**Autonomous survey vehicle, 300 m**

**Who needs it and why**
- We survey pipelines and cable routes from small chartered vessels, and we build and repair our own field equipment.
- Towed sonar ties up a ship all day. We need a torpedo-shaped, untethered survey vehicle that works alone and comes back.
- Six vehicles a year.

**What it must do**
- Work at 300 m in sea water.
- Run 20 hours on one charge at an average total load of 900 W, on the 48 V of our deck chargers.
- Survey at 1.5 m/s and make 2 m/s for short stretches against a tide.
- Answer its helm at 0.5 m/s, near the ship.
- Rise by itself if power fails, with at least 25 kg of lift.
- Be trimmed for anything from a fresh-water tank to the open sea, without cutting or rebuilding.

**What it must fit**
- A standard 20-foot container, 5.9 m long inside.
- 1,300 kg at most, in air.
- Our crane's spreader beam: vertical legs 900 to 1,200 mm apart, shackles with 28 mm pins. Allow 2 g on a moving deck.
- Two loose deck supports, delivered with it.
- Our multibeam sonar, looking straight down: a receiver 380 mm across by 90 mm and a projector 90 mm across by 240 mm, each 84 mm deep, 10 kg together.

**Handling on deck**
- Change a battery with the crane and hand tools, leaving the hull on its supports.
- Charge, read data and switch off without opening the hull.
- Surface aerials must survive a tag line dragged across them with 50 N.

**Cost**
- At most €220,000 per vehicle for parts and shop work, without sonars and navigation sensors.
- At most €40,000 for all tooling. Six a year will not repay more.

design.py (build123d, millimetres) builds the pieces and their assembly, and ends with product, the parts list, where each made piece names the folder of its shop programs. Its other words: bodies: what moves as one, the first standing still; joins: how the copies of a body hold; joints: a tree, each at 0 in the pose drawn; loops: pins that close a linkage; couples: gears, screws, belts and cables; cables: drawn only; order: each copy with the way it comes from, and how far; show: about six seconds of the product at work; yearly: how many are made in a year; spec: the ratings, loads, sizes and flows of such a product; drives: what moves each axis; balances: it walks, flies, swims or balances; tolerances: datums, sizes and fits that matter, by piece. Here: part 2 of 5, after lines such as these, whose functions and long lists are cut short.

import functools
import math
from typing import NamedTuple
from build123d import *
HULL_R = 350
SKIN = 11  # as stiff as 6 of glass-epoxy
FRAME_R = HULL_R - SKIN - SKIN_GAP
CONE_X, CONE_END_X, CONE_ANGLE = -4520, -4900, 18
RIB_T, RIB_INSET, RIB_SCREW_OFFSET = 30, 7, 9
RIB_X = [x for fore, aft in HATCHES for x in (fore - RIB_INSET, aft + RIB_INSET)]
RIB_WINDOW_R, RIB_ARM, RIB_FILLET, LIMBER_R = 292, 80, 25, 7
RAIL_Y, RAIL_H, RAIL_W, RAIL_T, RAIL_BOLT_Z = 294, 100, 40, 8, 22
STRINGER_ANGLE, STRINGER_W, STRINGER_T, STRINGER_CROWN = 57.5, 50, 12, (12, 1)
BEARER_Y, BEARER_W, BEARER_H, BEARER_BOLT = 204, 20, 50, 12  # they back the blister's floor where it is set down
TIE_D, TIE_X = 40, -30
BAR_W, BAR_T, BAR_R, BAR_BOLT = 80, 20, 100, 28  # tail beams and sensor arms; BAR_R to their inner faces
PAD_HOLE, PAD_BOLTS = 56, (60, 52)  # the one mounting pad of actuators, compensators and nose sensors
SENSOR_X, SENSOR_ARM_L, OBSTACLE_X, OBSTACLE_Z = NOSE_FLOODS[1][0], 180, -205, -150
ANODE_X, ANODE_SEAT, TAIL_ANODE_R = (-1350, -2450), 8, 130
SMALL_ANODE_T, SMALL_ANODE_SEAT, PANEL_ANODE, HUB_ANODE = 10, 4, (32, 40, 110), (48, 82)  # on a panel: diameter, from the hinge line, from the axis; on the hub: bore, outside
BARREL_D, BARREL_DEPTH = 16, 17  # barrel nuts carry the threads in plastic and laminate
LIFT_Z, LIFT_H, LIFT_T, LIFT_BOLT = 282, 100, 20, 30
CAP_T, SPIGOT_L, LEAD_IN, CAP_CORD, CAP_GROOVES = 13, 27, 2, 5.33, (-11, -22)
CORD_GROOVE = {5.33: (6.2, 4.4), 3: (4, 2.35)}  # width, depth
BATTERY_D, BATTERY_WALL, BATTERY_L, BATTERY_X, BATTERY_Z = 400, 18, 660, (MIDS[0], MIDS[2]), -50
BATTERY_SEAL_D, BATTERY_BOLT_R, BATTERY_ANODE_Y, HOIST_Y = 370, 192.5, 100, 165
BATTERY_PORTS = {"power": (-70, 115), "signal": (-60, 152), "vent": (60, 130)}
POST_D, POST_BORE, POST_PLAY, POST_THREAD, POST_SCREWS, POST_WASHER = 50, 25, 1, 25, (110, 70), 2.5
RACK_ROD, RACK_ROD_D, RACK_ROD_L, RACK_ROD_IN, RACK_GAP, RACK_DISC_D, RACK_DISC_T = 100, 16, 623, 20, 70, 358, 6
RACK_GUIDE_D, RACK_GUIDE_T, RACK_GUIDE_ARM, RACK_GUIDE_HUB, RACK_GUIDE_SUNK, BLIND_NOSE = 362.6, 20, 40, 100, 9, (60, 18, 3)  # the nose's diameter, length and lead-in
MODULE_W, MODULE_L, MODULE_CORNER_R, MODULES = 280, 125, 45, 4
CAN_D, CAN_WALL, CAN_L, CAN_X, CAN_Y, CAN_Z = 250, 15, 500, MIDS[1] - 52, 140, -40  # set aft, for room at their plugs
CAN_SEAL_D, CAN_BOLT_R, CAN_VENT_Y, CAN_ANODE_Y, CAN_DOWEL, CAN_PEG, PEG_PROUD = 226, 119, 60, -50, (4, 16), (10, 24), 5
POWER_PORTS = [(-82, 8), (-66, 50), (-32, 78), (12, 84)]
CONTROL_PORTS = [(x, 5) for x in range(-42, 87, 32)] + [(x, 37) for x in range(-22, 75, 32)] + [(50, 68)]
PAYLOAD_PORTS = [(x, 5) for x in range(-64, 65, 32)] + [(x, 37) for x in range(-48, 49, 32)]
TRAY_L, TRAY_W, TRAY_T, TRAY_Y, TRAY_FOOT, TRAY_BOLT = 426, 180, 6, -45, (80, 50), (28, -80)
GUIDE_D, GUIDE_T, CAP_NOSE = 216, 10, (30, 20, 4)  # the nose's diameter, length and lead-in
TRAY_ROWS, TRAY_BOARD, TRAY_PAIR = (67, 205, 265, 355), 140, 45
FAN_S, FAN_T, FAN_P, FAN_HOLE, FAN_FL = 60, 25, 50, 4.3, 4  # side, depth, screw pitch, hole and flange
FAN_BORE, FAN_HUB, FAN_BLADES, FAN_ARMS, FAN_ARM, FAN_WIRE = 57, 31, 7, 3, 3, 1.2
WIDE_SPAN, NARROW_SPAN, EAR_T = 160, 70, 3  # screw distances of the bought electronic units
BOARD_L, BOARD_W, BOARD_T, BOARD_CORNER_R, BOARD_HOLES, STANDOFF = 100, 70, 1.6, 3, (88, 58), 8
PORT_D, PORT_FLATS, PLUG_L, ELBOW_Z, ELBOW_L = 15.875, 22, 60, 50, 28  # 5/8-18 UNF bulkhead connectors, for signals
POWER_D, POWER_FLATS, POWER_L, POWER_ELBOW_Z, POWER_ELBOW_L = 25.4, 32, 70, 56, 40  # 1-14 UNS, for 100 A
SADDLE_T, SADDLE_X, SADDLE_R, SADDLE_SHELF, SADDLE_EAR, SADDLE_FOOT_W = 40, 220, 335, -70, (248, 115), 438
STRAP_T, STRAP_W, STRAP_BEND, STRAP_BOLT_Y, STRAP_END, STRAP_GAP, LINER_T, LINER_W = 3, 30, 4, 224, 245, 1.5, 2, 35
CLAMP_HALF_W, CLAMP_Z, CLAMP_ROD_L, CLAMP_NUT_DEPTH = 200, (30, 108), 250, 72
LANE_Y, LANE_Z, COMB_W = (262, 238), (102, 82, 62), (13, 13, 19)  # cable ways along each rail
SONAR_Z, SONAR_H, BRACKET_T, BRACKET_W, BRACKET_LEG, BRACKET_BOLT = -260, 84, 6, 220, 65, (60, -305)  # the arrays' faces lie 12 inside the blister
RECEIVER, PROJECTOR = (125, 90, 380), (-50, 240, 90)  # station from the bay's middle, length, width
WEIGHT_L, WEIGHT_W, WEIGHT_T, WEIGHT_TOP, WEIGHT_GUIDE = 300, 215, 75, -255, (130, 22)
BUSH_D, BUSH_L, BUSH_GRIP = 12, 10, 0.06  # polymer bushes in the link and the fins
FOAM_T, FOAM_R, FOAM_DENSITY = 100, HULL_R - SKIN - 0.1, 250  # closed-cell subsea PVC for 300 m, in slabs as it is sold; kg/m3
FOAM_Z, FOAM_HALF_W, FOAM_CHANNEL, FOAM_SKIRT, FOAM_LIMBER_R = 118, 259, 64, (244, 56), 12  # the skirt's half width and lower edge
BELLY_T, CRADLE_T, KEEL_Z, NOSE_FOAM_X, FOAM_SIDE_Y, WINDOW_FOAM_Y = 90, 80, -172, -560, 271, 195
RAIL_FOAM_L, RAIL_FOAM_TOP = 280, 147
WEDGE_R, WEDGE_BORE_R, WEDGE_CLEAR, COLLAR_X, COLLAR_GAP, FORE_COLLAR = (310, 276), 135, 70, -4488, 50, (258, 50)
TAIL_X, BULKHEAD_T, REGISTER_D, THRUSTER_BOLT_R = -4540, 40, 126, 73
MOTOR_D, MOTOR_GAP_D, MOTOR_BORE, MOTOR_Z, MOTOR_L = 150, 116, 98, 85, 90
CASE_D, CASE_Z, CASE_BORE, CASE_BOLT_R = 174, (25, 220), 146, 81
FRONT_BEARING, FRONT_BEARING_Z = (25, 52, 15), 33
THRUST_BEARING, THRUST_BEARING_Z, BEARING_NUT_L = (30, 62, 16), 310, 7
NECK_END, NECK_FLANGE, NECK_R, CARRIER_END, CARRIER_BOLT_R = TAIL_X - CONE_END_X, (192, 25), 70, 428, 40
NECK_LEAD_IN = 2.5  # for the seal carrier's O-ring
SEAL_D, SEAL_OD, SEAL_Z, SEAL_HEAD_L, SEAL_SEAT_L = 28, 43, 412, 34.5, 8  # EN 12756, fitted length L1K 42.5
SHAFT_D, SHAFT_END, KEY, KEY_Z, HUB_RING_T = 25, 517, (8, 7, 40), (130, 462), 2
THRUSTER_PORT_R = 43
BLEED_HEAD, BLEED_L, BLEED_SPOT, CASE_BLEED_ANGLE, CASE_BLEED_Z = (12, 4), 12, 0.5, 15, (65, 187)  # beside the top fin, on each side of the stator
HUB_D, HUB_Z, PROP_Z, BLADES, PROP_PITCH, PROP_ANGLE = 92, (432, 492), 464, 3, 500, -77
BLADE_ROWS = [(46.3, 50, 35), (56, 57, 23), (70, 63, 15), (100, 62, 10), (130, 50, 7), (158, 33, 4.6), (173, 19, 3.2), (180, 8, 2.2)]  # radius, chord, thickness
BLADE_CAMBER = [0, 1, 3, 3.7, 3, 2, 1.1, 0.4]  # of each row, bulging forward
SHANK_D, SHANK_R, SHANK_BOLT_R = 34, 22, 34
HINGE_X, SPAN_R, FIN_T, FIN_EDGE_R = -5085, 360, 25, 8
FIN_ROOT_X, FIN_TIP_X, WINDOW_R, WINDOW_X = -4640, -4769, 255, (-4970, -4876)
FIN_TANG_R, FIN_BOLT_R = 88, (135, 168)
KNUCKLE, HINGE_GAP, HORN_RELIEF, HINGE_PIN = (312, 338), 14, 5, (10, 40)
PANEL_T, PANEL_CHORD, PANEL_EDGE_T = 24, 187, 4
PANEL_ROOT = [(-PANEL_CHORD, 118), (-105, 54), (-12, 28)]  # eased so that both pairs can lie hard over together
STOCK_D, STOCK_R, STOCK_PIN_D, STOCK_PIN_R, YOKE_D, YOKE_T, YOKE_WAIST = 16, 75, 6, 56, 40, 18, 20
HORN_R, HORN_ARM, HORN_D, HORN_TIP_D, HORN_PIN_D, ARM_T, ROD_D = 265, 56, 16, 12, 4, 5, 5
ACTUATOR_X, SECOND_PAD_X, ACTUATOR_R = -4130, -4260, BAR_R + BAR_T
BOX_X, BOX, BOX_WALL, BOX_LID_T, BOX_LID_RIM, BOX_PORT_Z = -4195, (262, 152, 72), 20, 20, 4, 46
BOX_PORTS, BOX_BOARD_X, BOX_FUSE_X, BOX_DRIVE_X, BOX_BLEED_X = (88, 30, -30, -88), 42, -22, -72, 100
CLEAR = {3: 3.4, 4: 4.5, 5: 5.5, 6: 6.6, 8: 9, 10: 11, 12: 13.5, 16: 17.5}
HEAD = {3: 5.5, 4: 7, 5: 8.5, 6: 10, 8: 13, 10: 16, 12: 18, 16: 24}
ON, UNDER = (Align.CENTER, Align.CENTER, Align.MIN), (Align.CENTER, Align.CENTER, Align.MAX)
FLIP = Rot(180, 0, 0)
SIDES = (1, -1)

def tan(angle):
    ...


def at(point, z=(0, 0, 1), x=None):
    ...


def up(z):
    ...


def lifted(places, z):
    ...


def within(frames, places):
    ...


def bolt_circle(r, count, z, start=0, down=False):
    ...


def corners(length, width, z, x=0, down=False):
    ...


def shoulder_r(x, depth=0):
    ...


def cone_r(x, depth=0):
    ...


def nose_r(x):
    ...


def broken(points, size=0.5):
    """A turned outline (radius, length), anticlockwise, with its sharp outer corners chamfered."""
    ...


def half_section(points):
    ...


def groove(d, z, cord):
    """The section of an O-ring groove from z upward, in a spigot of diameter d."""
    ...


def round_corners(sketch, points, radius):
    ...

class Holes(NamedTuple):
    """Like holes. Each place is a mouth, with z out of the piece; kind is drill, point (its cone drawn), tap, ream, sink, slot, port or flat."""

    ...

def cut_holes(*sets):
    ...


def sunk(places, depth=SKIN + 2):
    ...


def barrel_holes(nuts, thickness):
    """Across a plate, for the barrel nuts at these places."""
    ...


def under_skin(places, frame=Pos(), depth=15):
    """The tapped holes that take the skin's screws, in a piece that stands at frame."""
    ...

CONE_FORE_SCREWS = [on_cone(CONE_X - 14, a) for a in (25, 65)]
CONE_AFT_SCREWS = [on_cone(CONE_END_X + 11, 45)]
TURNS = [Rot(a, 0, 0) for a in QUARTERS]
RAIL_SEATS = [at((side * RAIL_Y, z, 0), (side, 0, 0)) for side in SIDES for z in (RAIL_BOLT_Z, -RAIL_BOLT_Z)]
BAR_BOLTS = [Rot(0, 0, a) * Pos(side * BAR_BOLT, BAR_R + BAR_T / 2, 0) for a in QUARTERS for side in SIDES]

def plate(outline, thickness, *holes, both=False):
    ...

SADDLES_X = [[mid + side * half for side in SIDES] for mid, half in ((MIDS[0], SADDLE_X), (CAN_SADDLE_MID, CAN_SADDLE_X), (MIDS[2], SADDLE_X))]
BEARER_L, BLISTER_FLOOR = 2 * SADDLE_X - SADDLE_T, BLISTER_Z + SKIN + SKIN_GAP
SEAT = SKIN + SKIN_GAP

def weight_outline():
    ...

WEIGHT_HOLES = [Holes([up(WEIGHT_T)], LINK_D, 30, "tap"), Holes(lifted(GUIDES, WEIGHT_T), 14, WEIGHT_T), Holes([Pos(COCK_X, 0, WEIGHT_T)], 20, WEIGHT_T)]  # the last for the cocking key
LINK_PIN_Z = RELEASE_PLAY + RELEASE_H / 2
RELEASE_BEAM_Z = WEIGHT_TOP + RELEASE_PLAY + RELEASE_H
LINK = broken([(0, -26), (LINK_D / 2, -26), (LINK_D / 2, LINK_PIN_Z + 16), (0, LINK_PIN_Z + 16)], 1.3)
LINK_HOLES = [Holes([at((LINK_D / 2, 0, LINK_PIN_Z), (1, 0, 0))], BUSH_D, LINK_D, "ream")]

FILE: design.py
def make_drop_weight():
    return plate(weight_outline(), WEIGHT_T, *WEIGHT_HOLES)


def turned(outline, *holes, grooves=()):
    with BuildPart() as piece:
        revolve(half_section(outline), Axis.Z)
        for section in grooves:
            revolve(half_section(section), Axis.Z, mode=Mode.SUBTRACT)
        cut_holes(*holes)
    return piece.part


def make_weight_link():
    return turned(LINK, *LINK_HOLES)


def channel_section(half, top, leg, t, radius):
    """A sheet with both ends bent down; half is to the outer faces."""
    with BuildSketch(Plane.XZ) as section:
        with Locations((0, top - leg)):
            RectangleRounded(2 * half, 2 * leg, radius + t)
            RectangleRounded(2 * (half - t), 2 * (leg - t), radius, mode=Mode.SUBTRACT)
            Rectangle(3 * half, 2 * leg, align=(Align.CENTER, Align.MAX), mode=Mode.SUBTRACT)
    return section.sketch


BRACKET_HALF = SADDLE_X - SADDLE_T / 2
SONAR_SCREWS = [corners(60, 160, 0, RECEIVER[0]), corners(180, 60, 0, PROJECTOR[0])]
SONAR_SINKS = sunk(lifted(sum(SONAR_SCREWS, []), BRACKET_T), BRACKET_T)
BRACKET_BOLTS = [at((way * BRACKET_HALF, side * BRACKET_BOLT[0], BRACKET_BOLT[1] - SONAR_Z), (way, 0, 0)) for way in SIDES for side in SIDES]


def make_sonar_bracket():
    with BuildPart() as bracket:
        extrude(channel_section(BRACKET_HALF, BRACKET_T, BRACKET_LEG + BRACKET_T, BRACKET_T, 2 * BRACKET_T), BRACKET_W / 2, both=True)
        cut_holes(SONAR_SINKS, Holes(BRACKET_BOLTS, CLEAR[10], BRACKET_T))
    return bracket.part


# Saddles and foam

def battery_saddle_outline(foot=False):
    """The foot stands on the blister's floor, and two shoulders pass the load of the chock on to the rails."""
    ear_y, ear_top = SADDLE_EAR
    with BuildSketch() as saddle:
        Circle(SADDLE_R)
        if foot:
            with Locations((0, BLISTER_FLOOR)):
                RectangleRounded(SADDLE_FOOT_W, SADDLE_R, 10, align=(Align.CENTER, Align.MIN))
            round_corners(saddle, [(side * SADDLE_FOOT_W / 2, -math.sqrt(SADDLE_R**2 - SADDLE_FOOT_W**2 / 4)) for side in SIDES], 10)
        with BuildSketch(mode=Mode.INTERSECT):
            with Locations((0, ear_top)):
                Rectangle(2 * RAIL_Y, 2 * HULL_R, align=(Align.CENTER, Align.MAX))
            if foot:
                with Locations((0, -RAIL_H / 2)):
                    Rectangle(2 * HULL_R, HULL_R, align=(Align.CENTER, Align.MAX))
                with Locations([(side * (RAIL_Y + 2), 2 - RAIL_H / 2) for side in SIDES]):  # tool room
                    Circle(6, mode=Mode.SUBTRACT)
        with Locations((0, SADDLE_SHELF)):
            Rectangle(2 * ear_y, HULL_R, align=(Align.CENTER, Align.MIN), mode=Mode.SUBTRACT)
        with Locations((0, SADDLE_SHELF)):  # tool room in the corners beside the strap's feet
            with Locations([(side * (ear_y - 2), 2) for side in SIDES]):
                Circle(6, mode=Mode.SUBTRACT)
        with Locations((0, BATTERY_Z)):
            Circle(BATTERY_D / 2, mode=Mode.SUBTRACT)
        for z, width in zip(LANE_Z, COMB_W):  # a comb that holds the cables
            with Locations((0, z)):
                SlotCenterToCenter(2 * LANE_Y[0], width, mode=Mode.SUBTRACT)
    return saddle.sketch


def can_saddle_outline():
    with BuildSketch() as saddle:
        Circle(SADDLE_R)
        with Locations((0, RAIL_H / 2)):
            Rectangle(2 * RAIL_Y, 2 * HULL_R, align=(Align.CENTER, Align.MAX), mode=Mode.INTERSECT)
        with Locations((0, CAN_Z)):
            Rectangle(2 * CAN_Y + CAN_D, HULL_R, align=(Align.CENTER, Align.MIN), mode=Mode.SUBTRACT)
        with Locations([(side * CAN_Y, CAN_Z) for side in SIDES]):
            Circle(CAN_D / 2, mode=Mode.SUBTRACT)
    return saddle.sketch


def can_clamp_outline():
    with BuildSketch() as clamp:
        with Locations((0, sum(CLAMP_Z) / 2)):
            RectangleRounded(2 * CLAMP_HALF_W, CLAMP_Z[1] - CLAMP_Z[0], 10)
        with Locations([(side * CAN_Y, CAN_Z) for side in SIDES]):
            Circle(CAN_D / 2, mode=Mode.SUBTRACT)
    return clamp.sketch


STRAP_SEATS = [at((side * STRAP_BOLT_Y, SADDLE_SHELF, 0), (0, 1, 0)) for side in SIDES]
CLAMP_SEAT = at((0, CAN_Z, 0), (0, 1, 0))
PEG_SEATS = [at((side * CAN_Y, CAN_Z - CAN_D / 2, 0), (0, 1, 0)) for side in SIDES]
BATTERY_SADDLE_NUTS = lifted(RAIL_SEATS + STRAP_SEATS, -BARREL_DEPTH)
CAN_SADDLE_NUTS = [*lifted(RAIL_SEATS, -BARREL_DEPTH), CLAMP_SEAT * up(-CLAMP_NUT_DEPTH)]
AFT_SADDLE_HOLES = [barrel_holes(BATTERY_SADDLE_NUTS, SADDLE_T), Holes(RAIL_SEATS + STRAP_SEATS, CLEAR[10], 32)]
BEARER_SEATS = [Pos(i * BEARER_Y, BLISTER_FLOOR + BEARER_H / 2 + j * BEARER_BOLT, SADDLE_T / 2) for i in SIDES for j in SIDES]
FORE_SADDLE_HOLES = [Holes([Pos(side * BRACKET_BOLT[0], BRACKET_BOLT[1], SADDLE_T / 2) for side in SIDES] + BEARER_SEATS, CLEAR[10], SADDLE_T), *AFT_SADDLE_HOLES]
RELEASE_SEATS = [Pos(side * BAR_BOLT, RELEASE_BEAM_Z + BAR_T / 2, SADDLE_T / 2) for side in SIDES]
RELEASE_CABLE_Z = WEIGHT_TOP + LINK_PIN_Z
CAN_SADDLE_HOLES = [
    Holes(RELEASE_SEATS, CLEAR[10], SADDLE_T),
    Holes([Pos(0, RELEASE_CABLE_Z, SADDLE_T / 2)], 24, SADDLE_T),
    barrel_holes(CAN_SADDLE_NUTS, SADDLE_T),
    Holes(RAIL_SEATS, CLEAR[10], 32),
    Holes([CLAMP_SEAT], CLEAR[10], CLAMP_NUT_DEPTH + 16),
    Holes(PEG_SEATS, CAN_PEG[0] - 0.1, CAN_PEG[1] - PEG_PROUD),
]
CAN_CLAMP_HOLES = [Holes([at((0, CLAMP_Z[1], 0), (0, 1, 0))], CLEAR[10], CLAMP_Z[1] - CLAMP_Z[0])]


def make_fore_saddle():
    return plate(battery_saddle_outline(foot=True), SADDLE_T, *FORE_SADDLE_HOLES, both=True)


def make_aft_saddle():
    return plate(battery_saddle_outline(), SADDLE_T, *AFT_SADDLE_HOLES, both=True)


def make_electronics_saddle():
    return plate(can_saddle_outline(), SADDLE_T, *CAN_SADDLE_HOLES, both=True)


def make_electronics_clamp():
    return plate(can_clamp_outline(), SADDLE_T, *CAN_CLAMP_HOLES, both=True)


POST_L = [(RIB_X[2 * bay] - RIB_X[2 * bay + 1] - RIB_T - BATTERY_L) / 2 - CAP_T - POST_PLAY for bay in (0, 2)]


def post_outline(k):
    """Stops a battery fore and aft; its screw's head lies deep inside."""
    seat = POST_SCREWS[k] - POST_THREAD - POST_WASHER
    return [(CLEAR[12] / 2, 0), (POST_D / 2, 0), (POST_D / 2, POST_L[k] - 4), (POST_D / 2 - 4, POST_L[k]), (POST_BORE / 2, POST_L[k]), (POST_BORE / 2, seat), (CLEAR[12] / 2, seat)]


def make_long_battery_stop():
    return turned(post_outline(0))


def make_short_battery_stop():
    return turned(post_outline(1))


STRAP_R, STRAP_FOOT = BATTERY_D / 2 + LINER_T, SADDLE_SHELF + STRAP_GAP - BATTERY_Z


def make_strap_liner():
    """Keeps the stainless strap off the aluminium tube."""
    with BuildPart() as liner:
        with BuildSketch(Plane.XZ):
            Circle(STRAP_R)
            Circle(BATTERY_D / 2, mode=Mode.SUBTRACT)
            Rectangle(2 * HULL_R, HULL_R, align=(Align.CENTER, Align.MIN), mode=Mode.INTERSECT)
        extrude(amount=LINER_W / 2, both=True)
    return liner.part


def make_battery_strap():
    """Its feet stand clear of the saddle, so that the screws draw it tight."""
    r, foot = STRAP_R, STRAP_FOOT
    with BuildPart() as strap:
        with BuildSketch(Plane.XZ) as section:
            with BuildLine():
                CenterArc((0, 0), r, 0, 90)
                CenterArc((0, 0), r + STRAP_T, 0, 90)
                Line((0, r), (0, r + STRAP_T))
                Polyline((r, 0), (r, foot), (STRAP_END, foot), (STRAP_END, foot + STRAP_T), (r + STRAP_T, foot + STRAP_T), (r + STRAP_T, 0))
            make_face()
            round_corners(section, [(r, foot)], STRAP_BEND + STRAP_T)
            round_corners(section, [(r + STRAP_T, foot + STRAP_T)], STRAP_BEND)
            mirror(about=Plane.YZ)
        extrude(amount=STRAP_W / 2, both=True)
        cut_holes(Holes([Pos(side * STRAP_BOLT_Y, 0, foot + STRAP_T) for side in SIDES], CLEAR[10], STRAP_T))
    return strap.part


def under_hatch(bottom):
    with BuildSketch() as room:
        Circle(FOAM_R)
        with Locations((0, bottom)):
            Rectangle(2 * FOAM_HALF_W, HULL_R, align=(Align.CENTER, Align.MIN), mode=Mode.INTERSECT)
        with Locations((0, BATTERY_Z)):
            Circle(STRAP_R + STRAP_T + 4, mode=Mode.SUBTRACT)
    return room.sketch


@functools.cache
def hatch_foam_outline():
    with BuildSketch() as foam:
        add(under_hatch(FOAM_SKIRT[1]))
        with Locations([(side * (FOAM_SKIRT[0] + 50), FOAM_Z) for side in SIDES]):  # room for the cable ways
            RectangleRounded(100, HULL_R, 11, align=(Align.CENTER, Align.MAX), mode=Mode.SUBTRACT)
        with Locations((0, FOAM_R)):  # air passes along the top
            Circle(FOAM_LIMBER_R, mode=Mode.SUBTRACT)
    return foam.sketch


@functools.cache
def split_foam_outline():
    """One on each side of an open channel, through which a socket reaches the nuts of masts, aerials, cages and eye bolts."""
    with BuildSketch() as foam:
        add(under_hatch(FOAM_Z))
        with Locations((FOAM_CHANNEL / 2, 0)):
            Rectangle(HULL_R, HULL_R, align=Align.MIN, mode=Mode.INTERSECT)
    return foam.sketch


@functools.cache
def band_foam_outline():
    with BuildSketch() as foam:
        Circle(FOAM_R - 2)
        with Locations([(side * (FOAM_SIDE_Y + 50), -RAIL_H / 2 - 2) for side in SIDES]):  # it goes up between the rails and their knees
            RectangleRounded(100, HULL_R, 11, align=(Align.CENTER, Align.MIN), mode=Mode.SUBTRACT)
        with Locations((0, LIFT_Z - LIFT_H / 2 - 4)):
            RectangleRounded(120, HULL_R, 12, align=(Align.CENTER, Align.MIN), mode=Mode.SUBTRACT)
        with Locations([(side * (LANE_Y[1] + 36), LANE_Z[1]) for side in SIDES]):
            RectangleRounded(100, 70, 12, mode=Mode.SUBTRACT)
        with Locations([Rot(0, 0, side * STRINGER_ANGLE) * Pos(0, FRAME_R) for side in SIDES]):
            RectangleRounded(STRINGER_W + 40, 2 * STRINGER_T + 8, 12, mode=Mode.SUBTRACT)
    return foam.sketch


@functools.cache
def belly_foam_outline():
    with BuildSketch() as foam:
        Circle(FOAM_R - 2)
        with Locations((0, RAIL_H / 2)):
            Rectangle(2 * HULL_R, 2 * HULL_R, align=(Align.CENTER, Align.MAX), mode=Mode.INTERSECT)
        with Locations([(side * (FOAM_SIDE_Y + 50), RAIL_H / 2) for side in SIDES]):
            RectangleRounded(100, 2 * RAIL_H, 11, mode=Mode.SUBTRACT)
        with Locations((0, BATTERY_Z + RAIL_H)):
            SlotCenterToCenter(2 * RAIL_H, BATTERY_D + 8, rotation=90, mode=Mode.SUBTRACT)
        with Locations([(side * BRACKET_BOLT[0], BRACKET_BOLT[1]) for side in SIDES]):  # room for the sonar bracket's bolts
            Circle(13, mode=Mode.SUBTRACT)
    return foam.sketch


@functools.cache
def keel_foam_outline():
    with BuildSketch() as foam:
        Circle(FOAM_R - 2)
        with Locations((0, KEEL_Z)):
            Rectangle(2 * RAIL_Y - 30, HULL_R, align=(Align.CENTER, Align.MAX), mode=Mode.INTERSECT)
            RectangleRounded(90, 140, 12, mode=Mode.SUBTRACT)  # for the release's cable
    return foam.sketch


@functools.cache
def cradle_foam_outline():
    with BuildSketch() as foam:
        Circle(FOAM_R - 2)
        with Locations((0, -RAIL_H / 2)):
            Rectangle(2 * HULL_R, HULL_R, align=(Align.CENTER, Align.MAX), mode=Mode.INTERSECT)
        with Locations([(side * CAN_Y, CAN_Z) for side in SIDES]):
            Circle(CAN_D / 2 + 4, mode=Mode.SUBTRACT)
        for width, top in ((WEIGHT_W + 20, WEIGHT_TOP + 7), (BAR_W + 10, RELEASE_BEAM_Z + BAR_T + 6)):  # room for the weight and its release
            with Locations((0, top)):
                RectangleRounded(width, HULL_R, 12, align=(Align.CENTER, Align.MAX), mode=Mode.SUBTRACT)
    return foam.sketch


@functools.cache
def wedge_foam_outline(k):
    with BuildSketch() as foam:
        Circle(WEDGE_R[k])
        Circle(WEDGE_BORE_R, mode=Mode.SUBTRACT)
        with Locations((WEDGE_CLEAR, WEDGE_CLEAR)):
            Rectangle(HULL_R, HULL_R, align=Align.MIN, mode=Mode.INTERSECT)
    return foam.sketch


@functools.cache
def window_foam_outline():
    """Fills a rib's window, but for the cable ways."""
    edge = RIB_ARM / 2 + 0.1
    with BuildSketch() as foam:
        Circle(RIB_WINDOW_R - 0.1)
        with Locations((edge, edge)):
            Rectangle(WINDOW_FOAM_Y - edge, HULL_R, align=Align.MIN, mode=Mode.INTERSECT)
        fillet(foam.vertices().filter_by(lambda v: v.X < RIB_ARM), RIB_FILLET + 1)
    return foam.sketch


RAIL_FOAM_SECTION = [(RAIL_Y + 2, RAIL_H / 2), *((round(math.sqrt((FOAM_R - 1.5) ** 2 - z * z)), z) for z in (RAIL_H / 2, 88, 120, RAIL_FOAM_TOP)), (RAIL_Y + 2, RAIL_FOAM_TOP)]


def make_rail_foam():
    """Lies on a rail, under the stringer."""
    with BuildPart() as foam:
        with BuildSketch():
            Polygon(*RAIL_FOAM_SECTION, align=None)
        extrude(amount=RAIL_FOAM_L / 2, both=True)
    return foam.part


def make_window_foam():
    return plate(window_foam_outline(), RIB_T, both=True)


def make_hatch_foam():
    return plate(hatch_foam_outline(), FOAM_T)


def make_split_hatch_foam():
    return plate(split_foam_outline(), FOAM_T, both=True)


def make_band_foam():
    return plate(band_foam_outline(), FOAM_T)


def make_belly_foam():
    return plate(belly_foam_outline(), FOAM_T)


def make_thin_belly_foam():
    return plate(belly_foam_outline(), BELLY_T)


def make_keel_foam():
    return plate(keel_foam_outline(), BELLY_T)


def make_cradle_foam():
    return plate(cradle_foam_outline(), CRADLE_T)


def make_wedge_foam():
    return plate(wedge_foam_outline(0), FOAM_T)


def make_aft_wedge_foam():
    return plate(wedge_foam_outline(1), FOAM_T)


NOSE_FOAM_R = [round(nose_r(NOSE_FOAM_X + dx)) - SKIN - 3 for dx in (FOAM_T / 2, FOAM_T)]
COLLAR_R = [round(shoulder_r(COLLAR_X + dx, SKIN)) - 3 for dx in range(FOAM_T - 25, -1, -25)]


def nose_foam_bores():
    with BuildSketch() as bores:
        Circle(TIE_D / 2 + 0.2)
        with Locations((0, OBSTACLE_Z)):
            Circle(16)
    return bores.sketch


def collar_foam_bore():
    with BuildSketch() as bore:
        RectangleRounded(2 * ACTUATOR_R + 0.3, 2 * ACTUATOR_R + 0.3, ACTUATOR_R - BAR_W / 2 - 2)
    return bore.sketch


def make_nose_foam():
    with BuildPart() as foam:
        for k, r in enumerate(NOSE_FOAM_R, 1):
            Cylinder(r, k * FOAM_T / len(NOSE_FOAM_R), align=ON)
        extrude(nose_foam_bores(), FOAM_T, mode=Mode.SUBTRACT)
    return foam.part


def fore_collar_outline():
    with BuildSketch() as foam:
        Circle(FORE_COLLAR[0])
        add(collar_foam_bore(), mode=Mode.SUBTRACT)
    return foam.sketch


def make_fore_collar_foam():
    return plate(fore_collar_outline(), FORE_COLLAR[1])


def collar_sector(r):
    with BuildSketch() as sector:
        Circle(r)
        add(collar_foam_bore(), mode=Mode.SUBTRACT)
        with Locations((COLLAR_GAP / 2, COLLAR_GAP / 2)):
            Rectangle(HULL_R, HULL_R, align=Align.MIN, mode=Mode.INTERSECT)
    return sector.sketch


def make_collar_foam():
    """A quarter, between two fins. In the gaps a key reaches the fins' screws, and they can be drawn out."""
    with BuildPart() as foam:
        for k, r in enumerate(COLLAR_R, 1):
            extrude(collar_sector(r), k * FOAM_T / len(COLLAR_R))
    return foam.part


# Pressure housings; a cap's z points out of its tube, from the tube's end

def tube_outline(d, wall, length, seal):
    end = [(seal / 2 + LEAD_IN * tan(30), 0), (seal / 2, LEAD_IN), (seal / 2, SPIGOT_L + 1), (d / 2 - wall, SPIGOT_L + 1)]
    return [(d / 2, -length / 2), (d / 2, length / 2), *((r, length / 2 - z) for r, z in end), *((r, z - length / 2) for r, z in end[::-1])]


def cap_outline(d, seal, nose=None):
    """The spigot is f7 in the tube's H8 bore."""
    middle = [(0, -SPIGOT_L)]
    if nose:
        r, tip, lead_in = nose[0] / 2 - 0.03, -SPIGOT_L - nose[1], nose[2]
        middle = [(0, tip), (r - lead_in, tip), (r, tip + lead_in), (r, -SPIGOT_L)]
    return broken([*middle, (seal / 2 - 0.06, -SPIGOT_L), (seal / 2 - 0.06, 0), (d / 2, 0), (d / 2, CAP_T), (0, CAP_T)], 1)


def cap_ports(places, d=PORT_D):
    return Holes([Pos(*place, CAP_T) for place in places], d, 17, "tap", CAP_T + SPIGOT_L)


def tube_ends(length):
    return [up(length / 2), Rot(0, 180, 0) * up(length / 2)]


BATTERY_TUBE = tube_outline(BATTERY_D, BATTERY_WALL, BATTERY_L, BATTERY_SEAL_D)
BATTERY_BOLTS = bolt_circle(BATTERY_BOLT_R, 8, 0, 22.5)
BATTERY_TUBE_HOLES = [Holes(within(tube_ends(BATTERY_L), BATTERY_BOLTS), 6, 14, "tap")]
BATTERY_CAP, BLIND_CAP = cap_outline(BATTERY_D, BATTERY_SEAL_D), cap_outline(BATTERY_D, BATTERY_SEAL_D, BLIND_NOSE)
BATTERY_GROOVES = [groove(BATTERY_SEAL_D, z, CAP_CORD) for z in CAP_GROOVES]
RACK_RODS = corners(2 * RACK_ROD, 2 * RACK_ROD, -SPIGOT_L, down=True)
BATTERY_ANODE = Pos(0, BATTERY_ANODE_Y, CAP_T)
BATTERY_CAP_BOLTS, HOIST_HOLE = Holes(lifted(BATTERY_BOLTS, CAP_T), CLEAR[6], CAP_T), Holes([Pos(0, HOIST_Y, CAP_T)], 10, 18, "tap")  # for a hoist ring at each end
BLIND_CAP_HOLES = [BATTERY_CAP_BOLTS, HOIST_HOLE, Holes([BATTERY_ANODE], 8, 12, "tap")]
BATTERY_CAP_HOLES = [
    *BLIND_CAP_HOLES,
    cap_ports([BATTERY_PORTS["power"]], POWER_D),
    cap_ports([BATTERY_PORTS["signal"], BATTERY_PORTS["vent"]]),
    Holes(RACK_RODS, RACK_ROD_D, RACK_ROD_IN + 3, "tap", RACK_ROD_IN + 7),
]
CAN_TUBE = tube_outline(CAN_D, CAN_WALL, CAN_L, CAN_SEAL_D)
CAN_BOLTS = bolt_circle(CAN_BOLT_R, 6, 0)
DOWEL_SEAT = Pos(0, CAN_BOLT_R, 0)
CAN_TUBE_HOLES = [  # the dowel and the peg set the inertial unit true to the frame
    Holes(within(tube_ends(CAN_L), CAN_BOLTS), 5, 14, "tap"),
    Holes([up(CAN_L / 2) * DOWEL_SEAT], CAN_DOWEL[0], CAN_DOWEL[1] / 2 + 1, "ream"),
    Holes([at((0, -CAN_D / 2, SADDLES_X[1][0] - CAN_X), (0, -1, 0))], CAN_PEG[0] + 0.1, PEG_PROUD + 0.5, "point"),
]
CAN_CAP, NOSED_CAP = cap_outline(CAN_D, CAN_SEAL_D), cap_outline(CAN_D, CAN_SEAL_D, CAP_NOSE)
CAN_GROOVES = [groove(CAN_SEAL_D, z, CAP_CORD) for z in CAP_GROOVES]
TRAY_SEATS = [Pos(side * TRAY_BOLT[0], TRAY_BOLT[1], -SPIGOT_L) * FLIP for side in SIDES]
CAN_ANODE = Pos(0, CAN_ANODE_Y, CAP_T)
CAN_CAP_BOLTS = Holes(lifted(CAN_BOLTS, CAP_T), CLEAR[5], CAP_T)
CAN_CAP_HOLES = [CAN_CAP_BOLTS, cap_ports([(0, CAN_VENT_Y)]), Holes([up(CAP_T)], 8, 12, "tap")]
TRAY_CAP_HOLES = [CAN_CAP_BOLTS, Holes([DOWEL_SEAT * up(CAP_T)], CAN_DOWEL[0] + 0.1, CAP_T), Holes(TRAY_SEATS, 6, 14, "tap"), Holes([CAN_ANODE], 8, 12, "tap")]
CONTROL_CAP_HOLES = [*TRAY_CAP_HOLES, cap_ports(CONTROL_PORTS), cap_ports(POWER_PORTS, POWER_D)]
PAYLOAD_CAP_HOLES = [*TRAY_CAP_HOLES, cap_ports(PAYLOAD_PORTS)]


def make_battery_tube():
    return turned(BATTERY_TUBE, *BATTERY_TUBE_HOLES)


def make_battery_cap():
    return turned(BATTERY_CAP, *BATTERY_CAP_HOLES, grooves=BATTERY_GROOVES)

def make_blind_cap():
    """Its nose carries the far end of the rack."""
    return turned(BLIND_CAP, *BLIND_CAP_HOLES, grooves=BATTERY_GROOVES)


def make_electronics_tube():
    return turned(CAN_TUBE, *CAN_TUBE_HOLES)


def make_electronics_cap():
    """It has no leads. Its nose centres the far end of the tray."""
    return turned(NOSED_CAP, *CAN_CAP_HOLES, grooves=CAN_GROOVES)


def make_control_cap():
    return turned(CAN_CAP, *CONTROL_CAP_HOLES, grooves=CAN_GROOVES)


def make_payload_cap():
    return turned(CAN_CAP, *PAYLOAD_CAP_HOLES, grooves=CAN_GROOVES)


GUIDE_SCREWS = [Pos(side * TRAY_BOLT[0], TRAY_BOLT[1], GUIDE_T) for side in SIDES]
GUIDE_HOLES = [Holes(GUIDE_SCREWS, CLEAR[6], GUIDE_T)]


def guide_outline():
    with BuildSketch() as guide:
        Circle(GUIDE_D / 2)
        Circle(CAP_NOSE[0] / 2, mode=Mode.SUBTRACT)
        with PolarLocations(CAN_VENT_Y, 3, 0, 270):
            Circle(25, mode=Mode.SUBTRACT)
    return guide.sketch


def make_tray_guide():
    """The tray slides into its tube on it."""
    return plate(guide_outline(), GUIDE_T, *GUIDE_HOLES)


def ears(span, z=0):
    return [Pos(0, side * span / 2, z) for side in SIDES]


RACK_UNITS = {"Cell monitor": (Pos(0, -40, 0) * Rot(0, 0, 90), WIDE_SPAN), "Battery contactor": (Pos(-40, 50, 0), NARROW_SPAN), "Battery fuse": (Pos(40, 50, 0), NARROW_SPAN)}
RACK_GUIDE_SCREWS = bolt_circle(RACK_ROD, 4, RACK_GUIDE_T)
RACK_GUIDE_HOLES = [Holes(RACK_GUIDE_SCREWS, HEAD[5] + 1.5, RACK_GUIDE_SUNK, "flat"), Holes(RACK_GUIDE_SCREWS, CLEAR[5], RACK_GUIDE_T)]
RACK_DISC_HOLES = [Holes([place * ear for place, span in RACK_UNITS.values() for ear in ears(span, RACK_DISC_T)] + lifted(RACK_GUIDE_SCREWS, RACK_DISC_T - RACK_GUIDE_T), 5, RACK_DISC_T, "tap")]
RACK_LEAD_Y = MODULE_W / 2 + 20


def rack_disc_outline():
    with BuildSketch() as disc:
        Circle(RACK_DISC_D / 2)
        with GridLocations(2 * RACK_ROD, 2 * RACK_ROD, 2, 2):
            Circle(CLEAR[RACK_ROD_D] / 2, mode=Mode.SUBTRACT)
        with Locations((0, MODULE_W / 2 + 7)):
            RectangleRounded(120, MODULE_W, 10, align=(Align.CENTER, Align.MIN), mode=Mode.SUBTRACT)
    return disc.sketch


def make_rack_disc():
    return plate(rack_disc_outline(), RACK_DISC_T, *RACK_DISC_HOLES)


def rack_guide_outline():
    with BuildSketch() as guide:
        for a in (0, 90):
            Rectangle(BATTERY_D, RACK_GUIDE_ARM, rotation=a)
        Circle(RACK_GUIDE_HUB / 2)
        fillet(guide.vertices().filter_by(lambda v: math.hypot(v.X, v.Y) < RACK_GUIDE_HUB), 10)
        Circle(RACK_GUIDE_D / 2, mode=Mode.INTERSECT)
        Circle(BLIND_NOSE[0] / 2, mode=Mode.SUBTRACT)
    return guide.sketch


def make_rack_guide():
    """The rack slides into its tube on its arms, until the blind cap's nose takes it up."""
    return plate(rack_guide_outline(), RACK_GUIDE_T, *RACK_GUIDE_HOLES)


# The tray's x runs from its cap into the tube, its z is up from its top face
TRAY_NARROW = [Pos(TRAY_ROWS[0], side * TRAY_PAIR, 0) for side in SIDES]
TRAY_WIDE = [Pos(x, 0, 0) for x in TRAY_ROWS[1:]]
TRAY_BOARD_AT = Pos(TRAY_BOARD, 0, 0) * Rot(0, 0, 90)
BOARD_SCREWS, FAN_SCREWS = corners(*BOARD_HOLES, 0), corners(FAN_P, FAN_P, 0, TRAY_BOARD)
TRAY_HOLES = [Holes(within(TRAY_NARROW, ears(NARROW_SPAN)) + within(TRAY_WIDE, ears(WIDE_SPAN)), 5, TRAY_T, "tap"), Holes(within([TRAY_BOARD_AT], BOARD_SCREWS), 3, TRAY_T, "tap"), Holes(FAN_SCREWS, CLEAR[4], TRAY_T)]
TRAY_NECK, TRAY_BEND = 22, 9


def make_electronics_tray():
    with BuildPart() as tray:
        with Locations((TRAY_L / 2, 0, 0)):
            add(extrude(channel_section(TRAY_L / 2, 0, TRAY_FOOT[1], TRAY_T, TRAY_BEND), TRAY_FOOT[0] / 2, both=True, mode=Mode.PRIVATE))
            Box(TRAY_L - 2 * TRAY_NECK, TRAY_W, TRAY_T, align=UNDER)
        cut_holes(*TRAY_HOLES, Holes([Pos(TRAY_BOARD, 0, 0)], FAN_BORE, TRAY_T), Holes([at((0, side * TRAY_BOLT[0], TRAY_BOLT[1] - TRAY_Y), (-1, 0, 0)) for side in SIDES], CLEAR[6], TRAY_L))
    return tray.part


def board():
    with BuildPart() as pcb:
        with BuildSketch():
            RectangleRounded(BOARD_L, BOARD_W, BOARD_CORNER_R)
            with Locations(BOARD_SCREWS):
                Circle(1.6, mode=Mode.SUBTRACT)
        extrude(amount=BOARD_T)
    return pcb.part


def make_safety_board():
    return board()


def make_junction_board():
    return board()


def box_plan(inset):
    with BuildSketch() as plan:
        RectangleRounded(BOX[0] - 2 * inset, BOX[1] - 2 * inset, BOX_WALL + 10 - inset if inset else 8)
    return plan.sketch


LID_CORNER, LID_EDGE = (BOX[0] / 2 - 9, BOX[1] / 2 - 9), (BOX[0] / 2 - 6.5, BOX[1] / 2 - 6.5)
LID_SCREWS = [
    *corners(2 * LID_CORNER[0], 2 * LID_CORNER[1], BOX[2]),
    *(Pos(k * LID_CORNER[0] / 2, side * LID_EDGE[1], BOX[2]) for k in (-1, 0, 1) for side in SIDES),
    *(Pos(side * LID_EDGE[0], 0, BOX[2]) for side in SIDES),
]
BOX_OUTLETS = [at((x, -BOX[1] / 2, BOX_PORT_Z), (0, -1, 0), (0, 0, -1)) for x in BOX_PORTS]  # elevator, rudder, Hall sensors, phases
BOX_OIL, BOX_BUS, BOX_LEVEL, BOX_INLET = (at((x, BOX[1] / 2, BOX_PORT_Z), (0, 1, 0)) for x in BOX_PORTS)
BOX_BOARD_AT, BOX_FUSE_AT, BOX_DRIVE_AT = (Pos(x, 0, BOX_WALL) for x in (BOX_BOARD_X, BOX_FUSE_X, BOX_DRIVE_X))
BOX_FEET = corners(ACTUATOR_X - SECOND_PAD_X + PAD_BOLTS[0], PAD_BOLTS[1], 0, down=True)
BOX_HOLES = [
    Holes(LID_SCREWS, 5, 13, "tap"),
    Holes(within([BOX_BOARD_AT], BOARD_SCREWS), 3, 7, "tap"),
    Holes(within([BOX_DRIVE_AT, BOX_FUSE_AT], ears(NARROW_SPAN)), 5, 14.5, "tap"),
    Holes(BOX_FEET, 8, 12, "tap"),
    Holes([*BOX_OUTLETS[:3], BOX_BUS, BOX_LEVEL], PORT_D, BOX_WALL, "tap"),
    Holes([BOX_OUTLETS[3], BOX_INLET], POWER_D, BOX_WALL, "tap"),
    Holes([BOX_OIL], 8, BOX_WALL, "tap"),
]
BOX_SEAL_INSET = BOX_WALL - 5


def make_junction_box():
    width, depth = CORD_GROOVE[3]
    with BuildPart() as box:
        extrude(box_plan(0), BOX[2])
        extrude(up(BOX_WALL) * box_plan(BOX_WALL), BOX[2], mode=Mode.SUBTRACT)
        extrude(up(BOX[2] - depth) * (box_plan(BOX_SEAL_INSET - width / 2) - box_plan(BOX_SEAL_INSET + width / 2)), depth, mode=Mode.SUBTRACT)
        cut_holes(*BOX_HOLES)
    return box.part


BOX_BLEED = Pos(BOX_BLEED_X, 0, BOX_LID_T)
JUNCTION_LID_HOLES = [Holes(lifted(LID_SCREWS, BOX_LID_T - BOX[2]), CLEAR[5], BOX_LID_T), Holes([BOX_BLEED], 6, BOX_LID_T, "tap")]


def lid_plan():
    with BuildSketch() as plan:
        RectangleRounded(BOX[0] + 2 * BOX_LID_RIM, BOX[1] + 2 * BOX_LID_RIM, 12)
    return plan.sketch


def make_junction_lid():
    return plate(lid_plan(), BOX_LID_T, *JUNCTION_LID_HOLES)


# Thruster: an oil-filled direct drive; z runs aft from the bulkhead

TAIL = at((TAIL_X, 0, 0), (-1, 0, 0), (0, 0, 1))
FIN_GROOVE_Z = TAIL_X - CONE_X
BULKHEAD_RIM = [(cone_r(TAIL_X - z, SEAT), z) for z in (FIN_GROOVE_Z + 6, 0)]
THRUSTER_BOLTS = bolt_circle(THRUSTER_BOLT_R, 4, 0, 45)
FIN_BOLTS = [p for r in FIN_BOLT_R for p in bolt_circle(r, 4, FIN_GROOVE_Z)]
TAIL_ANODE = Rot(0, 0, 45) * Pos(TAIL_ANODE_R, 0, 0)
BULKHEAD_HOLES = [
    Holes(THRUSTER_BOLTS + BAR_BOLTS, CLEAR[10], BULKHEAD_T),
    Holes(FIN_BOLTS, CLEAR[10], BULKHEAD_T + FIN_GROOVE_Z),
    Holes([TAIL_ANODE], 8, 12, "tap"),
    under_skin(within(TURNS, CONE_FORE_SCREWS), TAIL),
]
FIN_SLOT_W = FIN_T + 0.3


def fin_slots(r, corner, end=HULL_R):
    with BuildSketch() as slots:
        with PolarLocations(r, 4):
            RectangleRounded(end - r, FIN_SLOT_W, corner, align=(Align.MIN, Align.CENTER))
    return slots.sketch


def make_tail_bulkhead():
    with BuildPart() as bulkhead:
        revolve(half_section([(REGISTER_D / 2, -BULKHEAD_T), (BULKHEAD_RIM[0][0], -BULKHEAD_T), *BULKHEAD_RIM, (REGISTER_D / 2, 0)]), Axis.Z)
        extrude(fin_slots(FIN_TANG_R - 7, 6.5), FIN_GROOVE_Z, mode=Mode.SUBTRACT)
        cut_holes(*BULKHEAD_HOLES)
    return bulkhead.part


def side_bleeds(angle, r, stations, wall):
    """In a round wall: the spot faces that the bleed screws seal on, and their threads."""
    mouths = [Rot(0, 0, angle) * at((r, 0, z), (1, 0, 0)) for z in stations]
    return [Holes(mouths, BLEED_HEAD[0] + 2, BLEED_SPOT, "flat"), Holes(lifted(mouths, -BLEED_SPOT), 6, wall, "tap", wall + 1)]


COVER_END = FRONT_BEARING_Z + FRONT_BEARING[2]
MOTOR_COVER = broken([
    (0, -6), (REGISTER_D / 2 - 0.05, -6), (REGISTER_D / 2 - 0.05, 0), (CASE_D / 2, 0), (CASE_D / 2, CASE_Z[0]), (CASE_BORE / 2 - 0.03, CASE_Z[0]), (CASE_BORE / 2 - 0.03, COVER_END),
    (FRONT_BEARING[1] / 2, COVER_END), (FRONT_BEARING[1] / 2, FRONT_BEARING_Z - 1), (22, FRONT_BEARING_Z - 1), (22, FRONT_BEARING_Z - 5), (0, FRONT_BEARING_Z - 5),
])
COVER_GROOVE = groove(CASE_BORE, CASE_Z[0] + 10, 3)
CASE_BOLTS = bolt_circle(CASE_BOLT_R, 8, 0, 22.5, down=True)
THRUSTER_PORTS = [Rot(0, 0, a) * Pos(THRUSTER_PORT_R, 0, -6) * FLIP for a in (-90, 0, 90)]  # phases, Hall sensors, oil
MOTOR_COVER_HOLES = [
    Holes(CASE_BOLTS, HEAD[6] + 0.5, 7, "flat"),
    Holes(CASE_BOLTS, CLEAR[6], CASE_Z[0]),
    Holes(within(THRUSTER_BOLTS, [FLIP]), 10, 17, "tap"),
    Holes(THRUSTER_PORTS[:1], POWER_D, 17, "tap", COVER_END + 6),
    Holes(THRUSTER_PORTS[1:2], PORT_D, 17, "tap", COVER_END + 6),
    Holes(THRUSTER_PORTS[2:], 8, 12, "tap", COVER_END + 6),
]
STATOR_BORE = MOTOR_D / 2 + 0.025
MOTOR_CASE = [
    (CASE_D / 2, CASE_Z[0]), (CASE_D / 2, CASE_Z[1]), (STATOR_BORE + 0.7, CASE_Z[1]), (STATOR_BORE, CASE_Z[1] - 2), (STATOR_BORE, MOTOR_Z),
    (CASE_BORE / 2, MOTOR_Z), (CASE_BORE / 2, CASE_Z[0] + 2), (CASE_BORE / 2 + 0.7, CASE_Z[0]),
]
NECK_BOLTS = bolt_circle(CASE_BOLT_R, 8, CASE_Z[1], 22.5)
MOTOR_CASE_HOLES = [Holes(lifted(CASE_BOLTS, -CASE_Z[0]) + NECK_BOLTS, 6, 17, "tap")]
CASE_BLEEDS = side_bleeds(CASE_BLEED_ANGLE, CASE_D / 2, CASE_BLEED_Z, (CASE_D - CASE_BORE) / 2)
FLANGE_END = CASE_Z[1] + NECK_FLANGE[1]
NECK_SEAT_R = cone_r(CONE_END_X, SEAT)
NECK_SEAT_Z = NECK_END - (NECK_R - NECK_SEAT_R) / tan(CONE_ANGLE)
BEARING_HOUSING = broken([
    (55, CASE_Z[1] - 15), (MOTOR_D / 2 - 0.01, CASE_Z[1] - 15), (MOTOR_D / 2 - 0.01, CASE_Z[1]), (NECK_FLANGE[0] / 2, CASE_Z[1]), (NECK_FLANGE[0] / 2, FLANGE_END), (NECK_R, FLANGE_END),
    (NECK_R, NECK_SEAT_Z), (NECK_SEAT_R, NECK_END), (THRUST_BEARING[1] / 2 + NECK_LEAD_IN * tan(20), NECK_END), (THRUST_BEARING[1] / 2, NECK_END - NECK_LEAD_IN),
    (THRUST_BEARING[1] / 2, THRUST_BEARING_Z), (27, THRUST_BEARING_Z), (27, 290), (55, 262),
])
NECK_GROOVE = groove(MOTOR_D + 0.05, CASE_Z[1] - 9.5, 3)
CARRIER_BOLTS = bolt_circle(CARRIER_BOLT_R, 4, NECK_END)
BEARING_HOUSING_HOLES = [Holes(lifted(NECK_BOLTS, NECK_FLANGE[1]), CLEAR[6], NECK_FLANGE[1]), Holes(CARRIER_BOLTS, 6, 17, "tap"), under_skin(within(TURNS, CONE_AFT_SCREWS), TAIL)]
THRUST_END = THRUST_BEARING_Z + 2 * THRUST_BEARING[2]
SEAL_CARRIER = broken([
    (26.5, THRUST_END + 0.1), (THRUST_BEARING[1] / 2 - 0.02, THRUST_END + 0.1), (THRUST_BEARING[1] / 2 - 0.02, NECK_END), (cone_r(CONE_END_X) - 0.6, NECK_END), (cone_r(CONE_END_X) - 0.6, NECK_END + 2),
    (cone_r(TAIL_X - CARRIER_END), CARRIER_END), (SEAL_D / 2 + 1, CARRIER_END), (SEAL_D / 2 + 1, SEAL_Z + SEAL_SEAT_L), (SEAL_OD / 2, SEAL_Z + SEAL_SEAT_L),
    (SEAL_OD / 2, SEAL_Z + LEAD_IN), (SEAL_OD / 2 + LEAD_IN * tan(20), SEAL_Z), (26.5, SEAL_Z),
])
CARRIER_GROOVE = groove(THRUST_BEARING[1], NECK_END - 9, 3)
CARRIER_L, CARRIER_SUNK = CARRIER_END - NECK_END, 23
SEAL_CARRIER_HOLES = [Holes(lifted(CARRIER_BOLTS, CARRIER_L), HEAD[6] + 1, CARRIER_SUNK, "flat"), Holes(lifted(CARRIER_BOLTS, CARRIER_L), CLEAR[6], CARRIER_L)]
ROTOR_Z = (MOTOR_Z - 2, MOTOR_Z + MOTOR_L + 2)
COLLAR_Z = ROTOR_Z[1] + 4
ROTOR_HUB = broken([(15, ROTOR_Z[0]), (MOTOR_BORE / 2 - 0.02, ROTOR_Z[0]), (MOTOR_BORE / 2 - 0.02, ROTOR_Z[1]), (52, ROTOR_Z[1]), (52, COLLAR_Z), (15, COLLAR_Z)])
LOCK_THREAD, NUT_THREAD = (30, 1.5, THRUST_END + 1, THRUST_END + 12), (16, 2, HUB_Z[1] + 2.5, SHAFT_END)
HUB_SEAT = HUB_Z[0] - HUB_RING_T
PROPELLER_SHAFT = broken([
    (0, FRONT_BEARING_Z - 1), (SHAFT_D / 2, FRONT_BEARING_Z - 1), (SHAFT_D / 2, COVER_END), (14.98, COVER_END), (14.98, COLLAR_Z), (18, COLLAR_Z), (18, THRUST_BEARING_Z), (15, THRUST_BEARING_Z),
    (15, LOCK_THREAD[3]), (SEAL_D / 2, LOCK_THREAD[3]), (SEAL_D / 2, HUB_SEAT), (SHAFT_D / 2 - 0.02, HUB_SEAT), (SHAFT_D / 2 - 0.02, HUB_Z[1] - 1.5), (8, HUB_Z[1] - 1.5), (8, SHAFT_END), (0, SHAFT_END),
])
SHAFT_RELIEFS = [[(d / 2 - 0.7 * p, z - 4), (d / 2 + 1, z - 4), (d / 2 + 1, z), (d / 2 - 0.7 * p, z)] for d, p, z, _ in (LOCK_THREAD, NUT_THREAD)]
KEY_SEATS = [at((r - 4, 0, z), (1, 0, 0), (0, 0, 1)) for r, z in zip((15, SHAFT_D / 2), KEY_Z)]
SEAL_SPACER = broken([
    (LOCK_THREAD[0] / 2 + 0.1, THRUST_END + BEARING_NUT_L), (19, THRUST_END + BEARING_NUT_L), (19, SEAL_Z - SEAL_HEAD_L), (SEAL_D / 2 + 0.05, SEAL_Z - SEAL_HEAD_L),
    (SEAL_D / 2 + 0.05, LOCK_THREAD[3] + 1), (LOCK_THREAD[0] / 2 + 0.1, LOCK_THREAD[3] + 1),
], 0.4)


def make_seal_spacer():
    """Backs the spring of the face seal."""
    return turned(SEAL_SPACER)


def make_motor_cover():
    return turned(MOTOR_COVER, *MOTOR_COVER_HOLES, grooves=[COVER_GROOVE])


def make_motor_case():
    return turned(MOTOR_CASE, *MOTOR_CASE_HOLES, *CASE_BLEEDS)


def make_bearing_housing():
    with BuildPart() as housing:
        add(turned(BEARING_HOUSING, *BEARING_HOUSING_HOLES, grooves=[NECK_GROOVE]))
        extrude(up(CASE_Z[1]) * fin_slots(FIN_TANG_R - 7, 6.5), NECK_FLANGE[1], mode=Mode.SUBTRACT)  # forks for the fins
    return housing.part


def make_seal_carrier():
    return turned(SEAL_CARRIER, *SEAL_CARRIER_HOLES, grooves=[CARRIER_GROOVE])


def cut_keyway(bore, z0, z1):
    """DIN 6885, for a key 8 x 7."""
    with Locations((0, 0, z0)):
        Box(bore / 2 + 3.3, KEY[0], z1 - z0, align=(Align.MIN, Align.CENTER, Align.MIN), mode=Mode.SUBTRACT)


def make_rotor_hub():
    with BuildPart() as hub:
        revolve(half_section(ROTOR_HUB), Axis.Z)
        cut_keyway(30, ROTOR_Z[0], COLLAR_Z)
    return hub.part


def make_propeller_shaft():
    with BuildPart() as shaft:
        add(turned(PROPELLER_SHAFT, grooves=SHAFT_RELIEFS))
        with BuildSketch(*(Plane(seat) for seat in KEY_SEATS)):
            SlotOverall(KEY[2] + 0.2, KEY[0])
        extrude(amount=KEY[1], mode=Mode.SUBTRACT)
    return shaft.part


PROPELLER_HUB = broken([(SHAFT_D / 2, HUB_Z[0]), (HUB_D / 2, HUB_Z[0]), (HUB_D / 2, HUB_Z[1] - 10), (HUB_D / 2 - 4, HUB_Z[1]), (SHAFT_D / 2, HUB_Z[1])], 1)
BLADE_PLACES = [Rot(0, 0, 60 + 360 * k / BLADES) * at((0, 0, PROP_Z), (1, 0, 0), (0, 1, 0)) for k in range(BLADES)]
BLADE_BOLTS = bolt_circle(SHANK_BOLT_R, BLADES, HUB_Z[1], 60)
BLADE_THREAD_Z = PROP_Z - SHANK_D / 2
HUB_ANODE_SCREWS = bolt_circle(SHANK_BOLT_R, BLADES, 0)
PROPELLER_HUB_HOLES = [
    Holes(lifted(BLADE_PLACES, HUB_D / 2), SHANK_D, HUB_D / 2 - SHANK_R, "flat"),
    Holes(BLADE_BOLTS, HEAD[6] + 1, 7, "flat"),
    Holes(BLADE_BOLTS, CLEAR[6], HUB_Z[1] - PROP_Z),
    Holes(bolt_circle(SHANK_BOLT_R, BLADES, HUB_Z[0], 60, down=True), 6, BLADE_THREAD_Z - HUB_Z[0] + 1, "tap"),
    Holes(lifted(HUB_ANODE_SCREWS, HUB_Z[1]), 5, 10, "tap"),
]


def make_propeller_hub():
    with BuildPart() as hub:
        revolve(half_section(PROPELLER_HUB), Axis.Z)
        cut_keyway(SHAFT_D, *HUB_Z)
        cut_holes(*PROPELLER_HUB_HOLES)
    return hub.part


def make_propeller_blade():
    """z is the radius and y points aft. The sections are cambered for thrust ahead, and alike at both edges for going astern."""
    with BuildPart() as blade:
        for (r, chord, thickness), camber in zip(BLADE_ROWS, BLADE_CAMBER):
            twist = -math.degrees(math.atan(PROP_PITCH / (2 * math.pi * r)))
            with BuildSketch(Plane.XY.offset(r).rotated((0, 0, twist))):
                with BuildLine():
                    for side in SIDES:  # face and back: round edges on an arched middle line
                        x, y = side * chord / 2, side * thickness / 2
                        Bezier((x, 0), (x, y), (0, (4 * y - 8 * camber) / 3), (-x, y), (-x, 0))
                make_face()
        loft()
        with Locations((0, 0, SHANK_R)):
            Cylinder(SHANK_D / 2 - 0.15, HUB_D / 2 - SHANK_R + 1, align=ON)
        cut_holes(Holes([at((0, SHANK_D / 2, SHANK_BOLT_R), (0, 1, 0))], 6.4, SHANK_D + 1))
    return blade.part


# Fins and control panels: x is forward from the hinge line, y outward from the hull's axis

def strake(x):
    return (x - HINGE_X, cone_r(x) + FIN_EDGE_R + 0.5)


FIN_NOSE = [strake(CONE_X), strake(FIN_ROOT_X), (FIN_TIP_X - HINGE_X, SPAN_R), (HINGE_GAP, SPAN_R)]
FIN_WINDOW = [(HINGE_GAP + HORN_RELIEF, WINDOW_R), (WINDOW_X[0] - HINGE_X, WINDOW_R), strake(WINDOW_X[1]), strake(CONE_END_X + 0.5)]
FIN_TANG = [(TAIL_X - z - HINGE_X, r) for z, r in ((NECK_END - 0.5, NECK_SEAT_R + 1.2), (NECK_SEAT_Z, NECK_R + 1), (FLANGE_END + 30, NECK_R + 1), (FLANGE_END + 13, FIN_TANG_R), (FIN_GROOVE_Z, FIN_TANG_R))]
FIN_SEATS = [at((CONE_X - HINGE_X, r, 0), (1, 0, 0)) for r in FIN_BOLT_R]
FIN_NUTS = lifted(FIN_SEATS, -24)
FIN_HOLES = [barrel_holes(FIN_NUTS, FIN_T), Holes(FIN_SEATS, CLEAR[10], 38), Holes([at((0, KNUCKLE[1], 0), (0, 1, 0))], BUSH_D, KNUCKLE[1] - KNUCKLE[0], "ream")]


def fin_outline():
    knuckle = [(HINGE_GAP, KNUCKLE[1]), (-FIN_T / 2, KNUCKLE[1]), (-FIN_T / 2, KNUCKLE[0]), (HINGE_GAP, KNUCKLE[0])]
    with BuildSketch() as fin:
        Polygon(*FIN_NOSE, *knuckle, *FIN_WINDOW, *FIN_TANG, align=None)
        round_corners(fin, [FIN_NOSE[1], FIN_NOSE[2]], 20)
        round_corners(fin, [FIN_WINDOW[1], FIN_WINDOW[2], FIN_TANG[3], FIN_TANG[1]], 8)
        round_corners(fin, [knuckle[0], knuckle[3]], 3.1)
    return fin.sketch


def along(edges, chain, reach=8):
    """The edges that follow a chain of corners, seen along z."""
    line = Wire.make_polygon([(*p, 0) for p in chain], close=False)
    return [e for e in edges if all(line.distance_to(Vector((e @ t).X, (e @ t).Y)) < (reach if e.geom_type == GeomType.CIRCLE else 0.01) for t in (0, 0.5, 1))]


def make_fin():
    with BuildPart() as fin:
        extrude(fin_outline(), FIN_T / 2, both=True)
        rims = [edge for face in fin.faces().filter_by(Plane.XY) for edge in face.edges()]
        fillet(along(rims, FIN_NOSE) + along(rims, FIN_WINDOW, 4) + along(rims, [(-FIN_T / 2, r) for r in KNUCKLE], 0), FIN_EDGE_R)
        cut_holes(*FIN_HOLES)
    return fin.part


PANEL_ROOT_R = PANEL_ROOT[-1][1]
PANEL_WEDGE = math.degrees(math.asin(PANEL_T / 2 / math.hypot(PANEL_CHORD, PANEL_EDGE_T / 2)) - math.atan(PANEL_EDGE_T / 2 / PANEL_CHORD))
PANEL_NOTCH = (KNUCKLE[0] - 1.3, KNUCKLE[1] + 1.3)
HINGE_SEAT = at((0, PANEL_NOTCH[0], 0), (0, 1, 0))
PANEL_HOLES = [
    Holes([at((0, SPAN_R, 0), (0, 1, 0))], 17, 10, "point"),
    Holes([at((0, SPAN_R, 0), (0, 1, 0))], HINGE_PIN[0], SPAN_R - KNUCKLE[1] + 3, "ream"),
    Holes([HINGE_SEAT], 8, 16, "tap"),
    Holes([at((0, PANEL_ROOT_R, 0), (0, -1, 0))], STOCK_D, STOCK_R - PANEL_ROOT_R + 2, "ream"),
    Holes([Pos(0, STOCK_PIN_R, PANEL_T / 2)], STOCK_PIN_D, PANEL_T),
]
PANEL_ANODE_AT = Pos(0, PANEL_ANODE[2], 0) * FLIP * Rot(0, -PANEL_WEDGE, 0) * Pos(-PANEL_ANODE[1], 0, PANEL_T / 2)  # on the far flank; the stock bonds the other panel to it
CONTROL_PANEL_HOLES = [*PANEL_HOLES, Holes([PANEL_ANODE_AT], 5, 10, "tap")]
HORN_PANEL_HOLES = [*PANEL_HOLES, Holes([Pos(0, HORN_R, PANEL_T / 2)], HORN_D, PANEL_T, "ream"), Holes([at((PANEL_T / 2, HORN_R, 0), (1, 0, 0))], HORN_PIN_D, PANEL_T + 1)]


def panel_outline():
    with BuildSketch() as panel:
        Polygon((PANEL_T / 2, PANEL_ROOT_R), (PANEL_T / 2, SPAN_R), (-PANEL_CHORD, SPAN_R), *PANEL_ROOT, align=None)
        round_corners(panel, PANEL_ROOT[1:], 30)
        with Locations((0, sum(PANEL_NOTCH) / 2)):
            RectangleRounded(38, PANEL_NOTCH[1] - PANEL_NOTCH[0], 4.5, mode=Mode.SUBTRACT)
    return panel.sketch
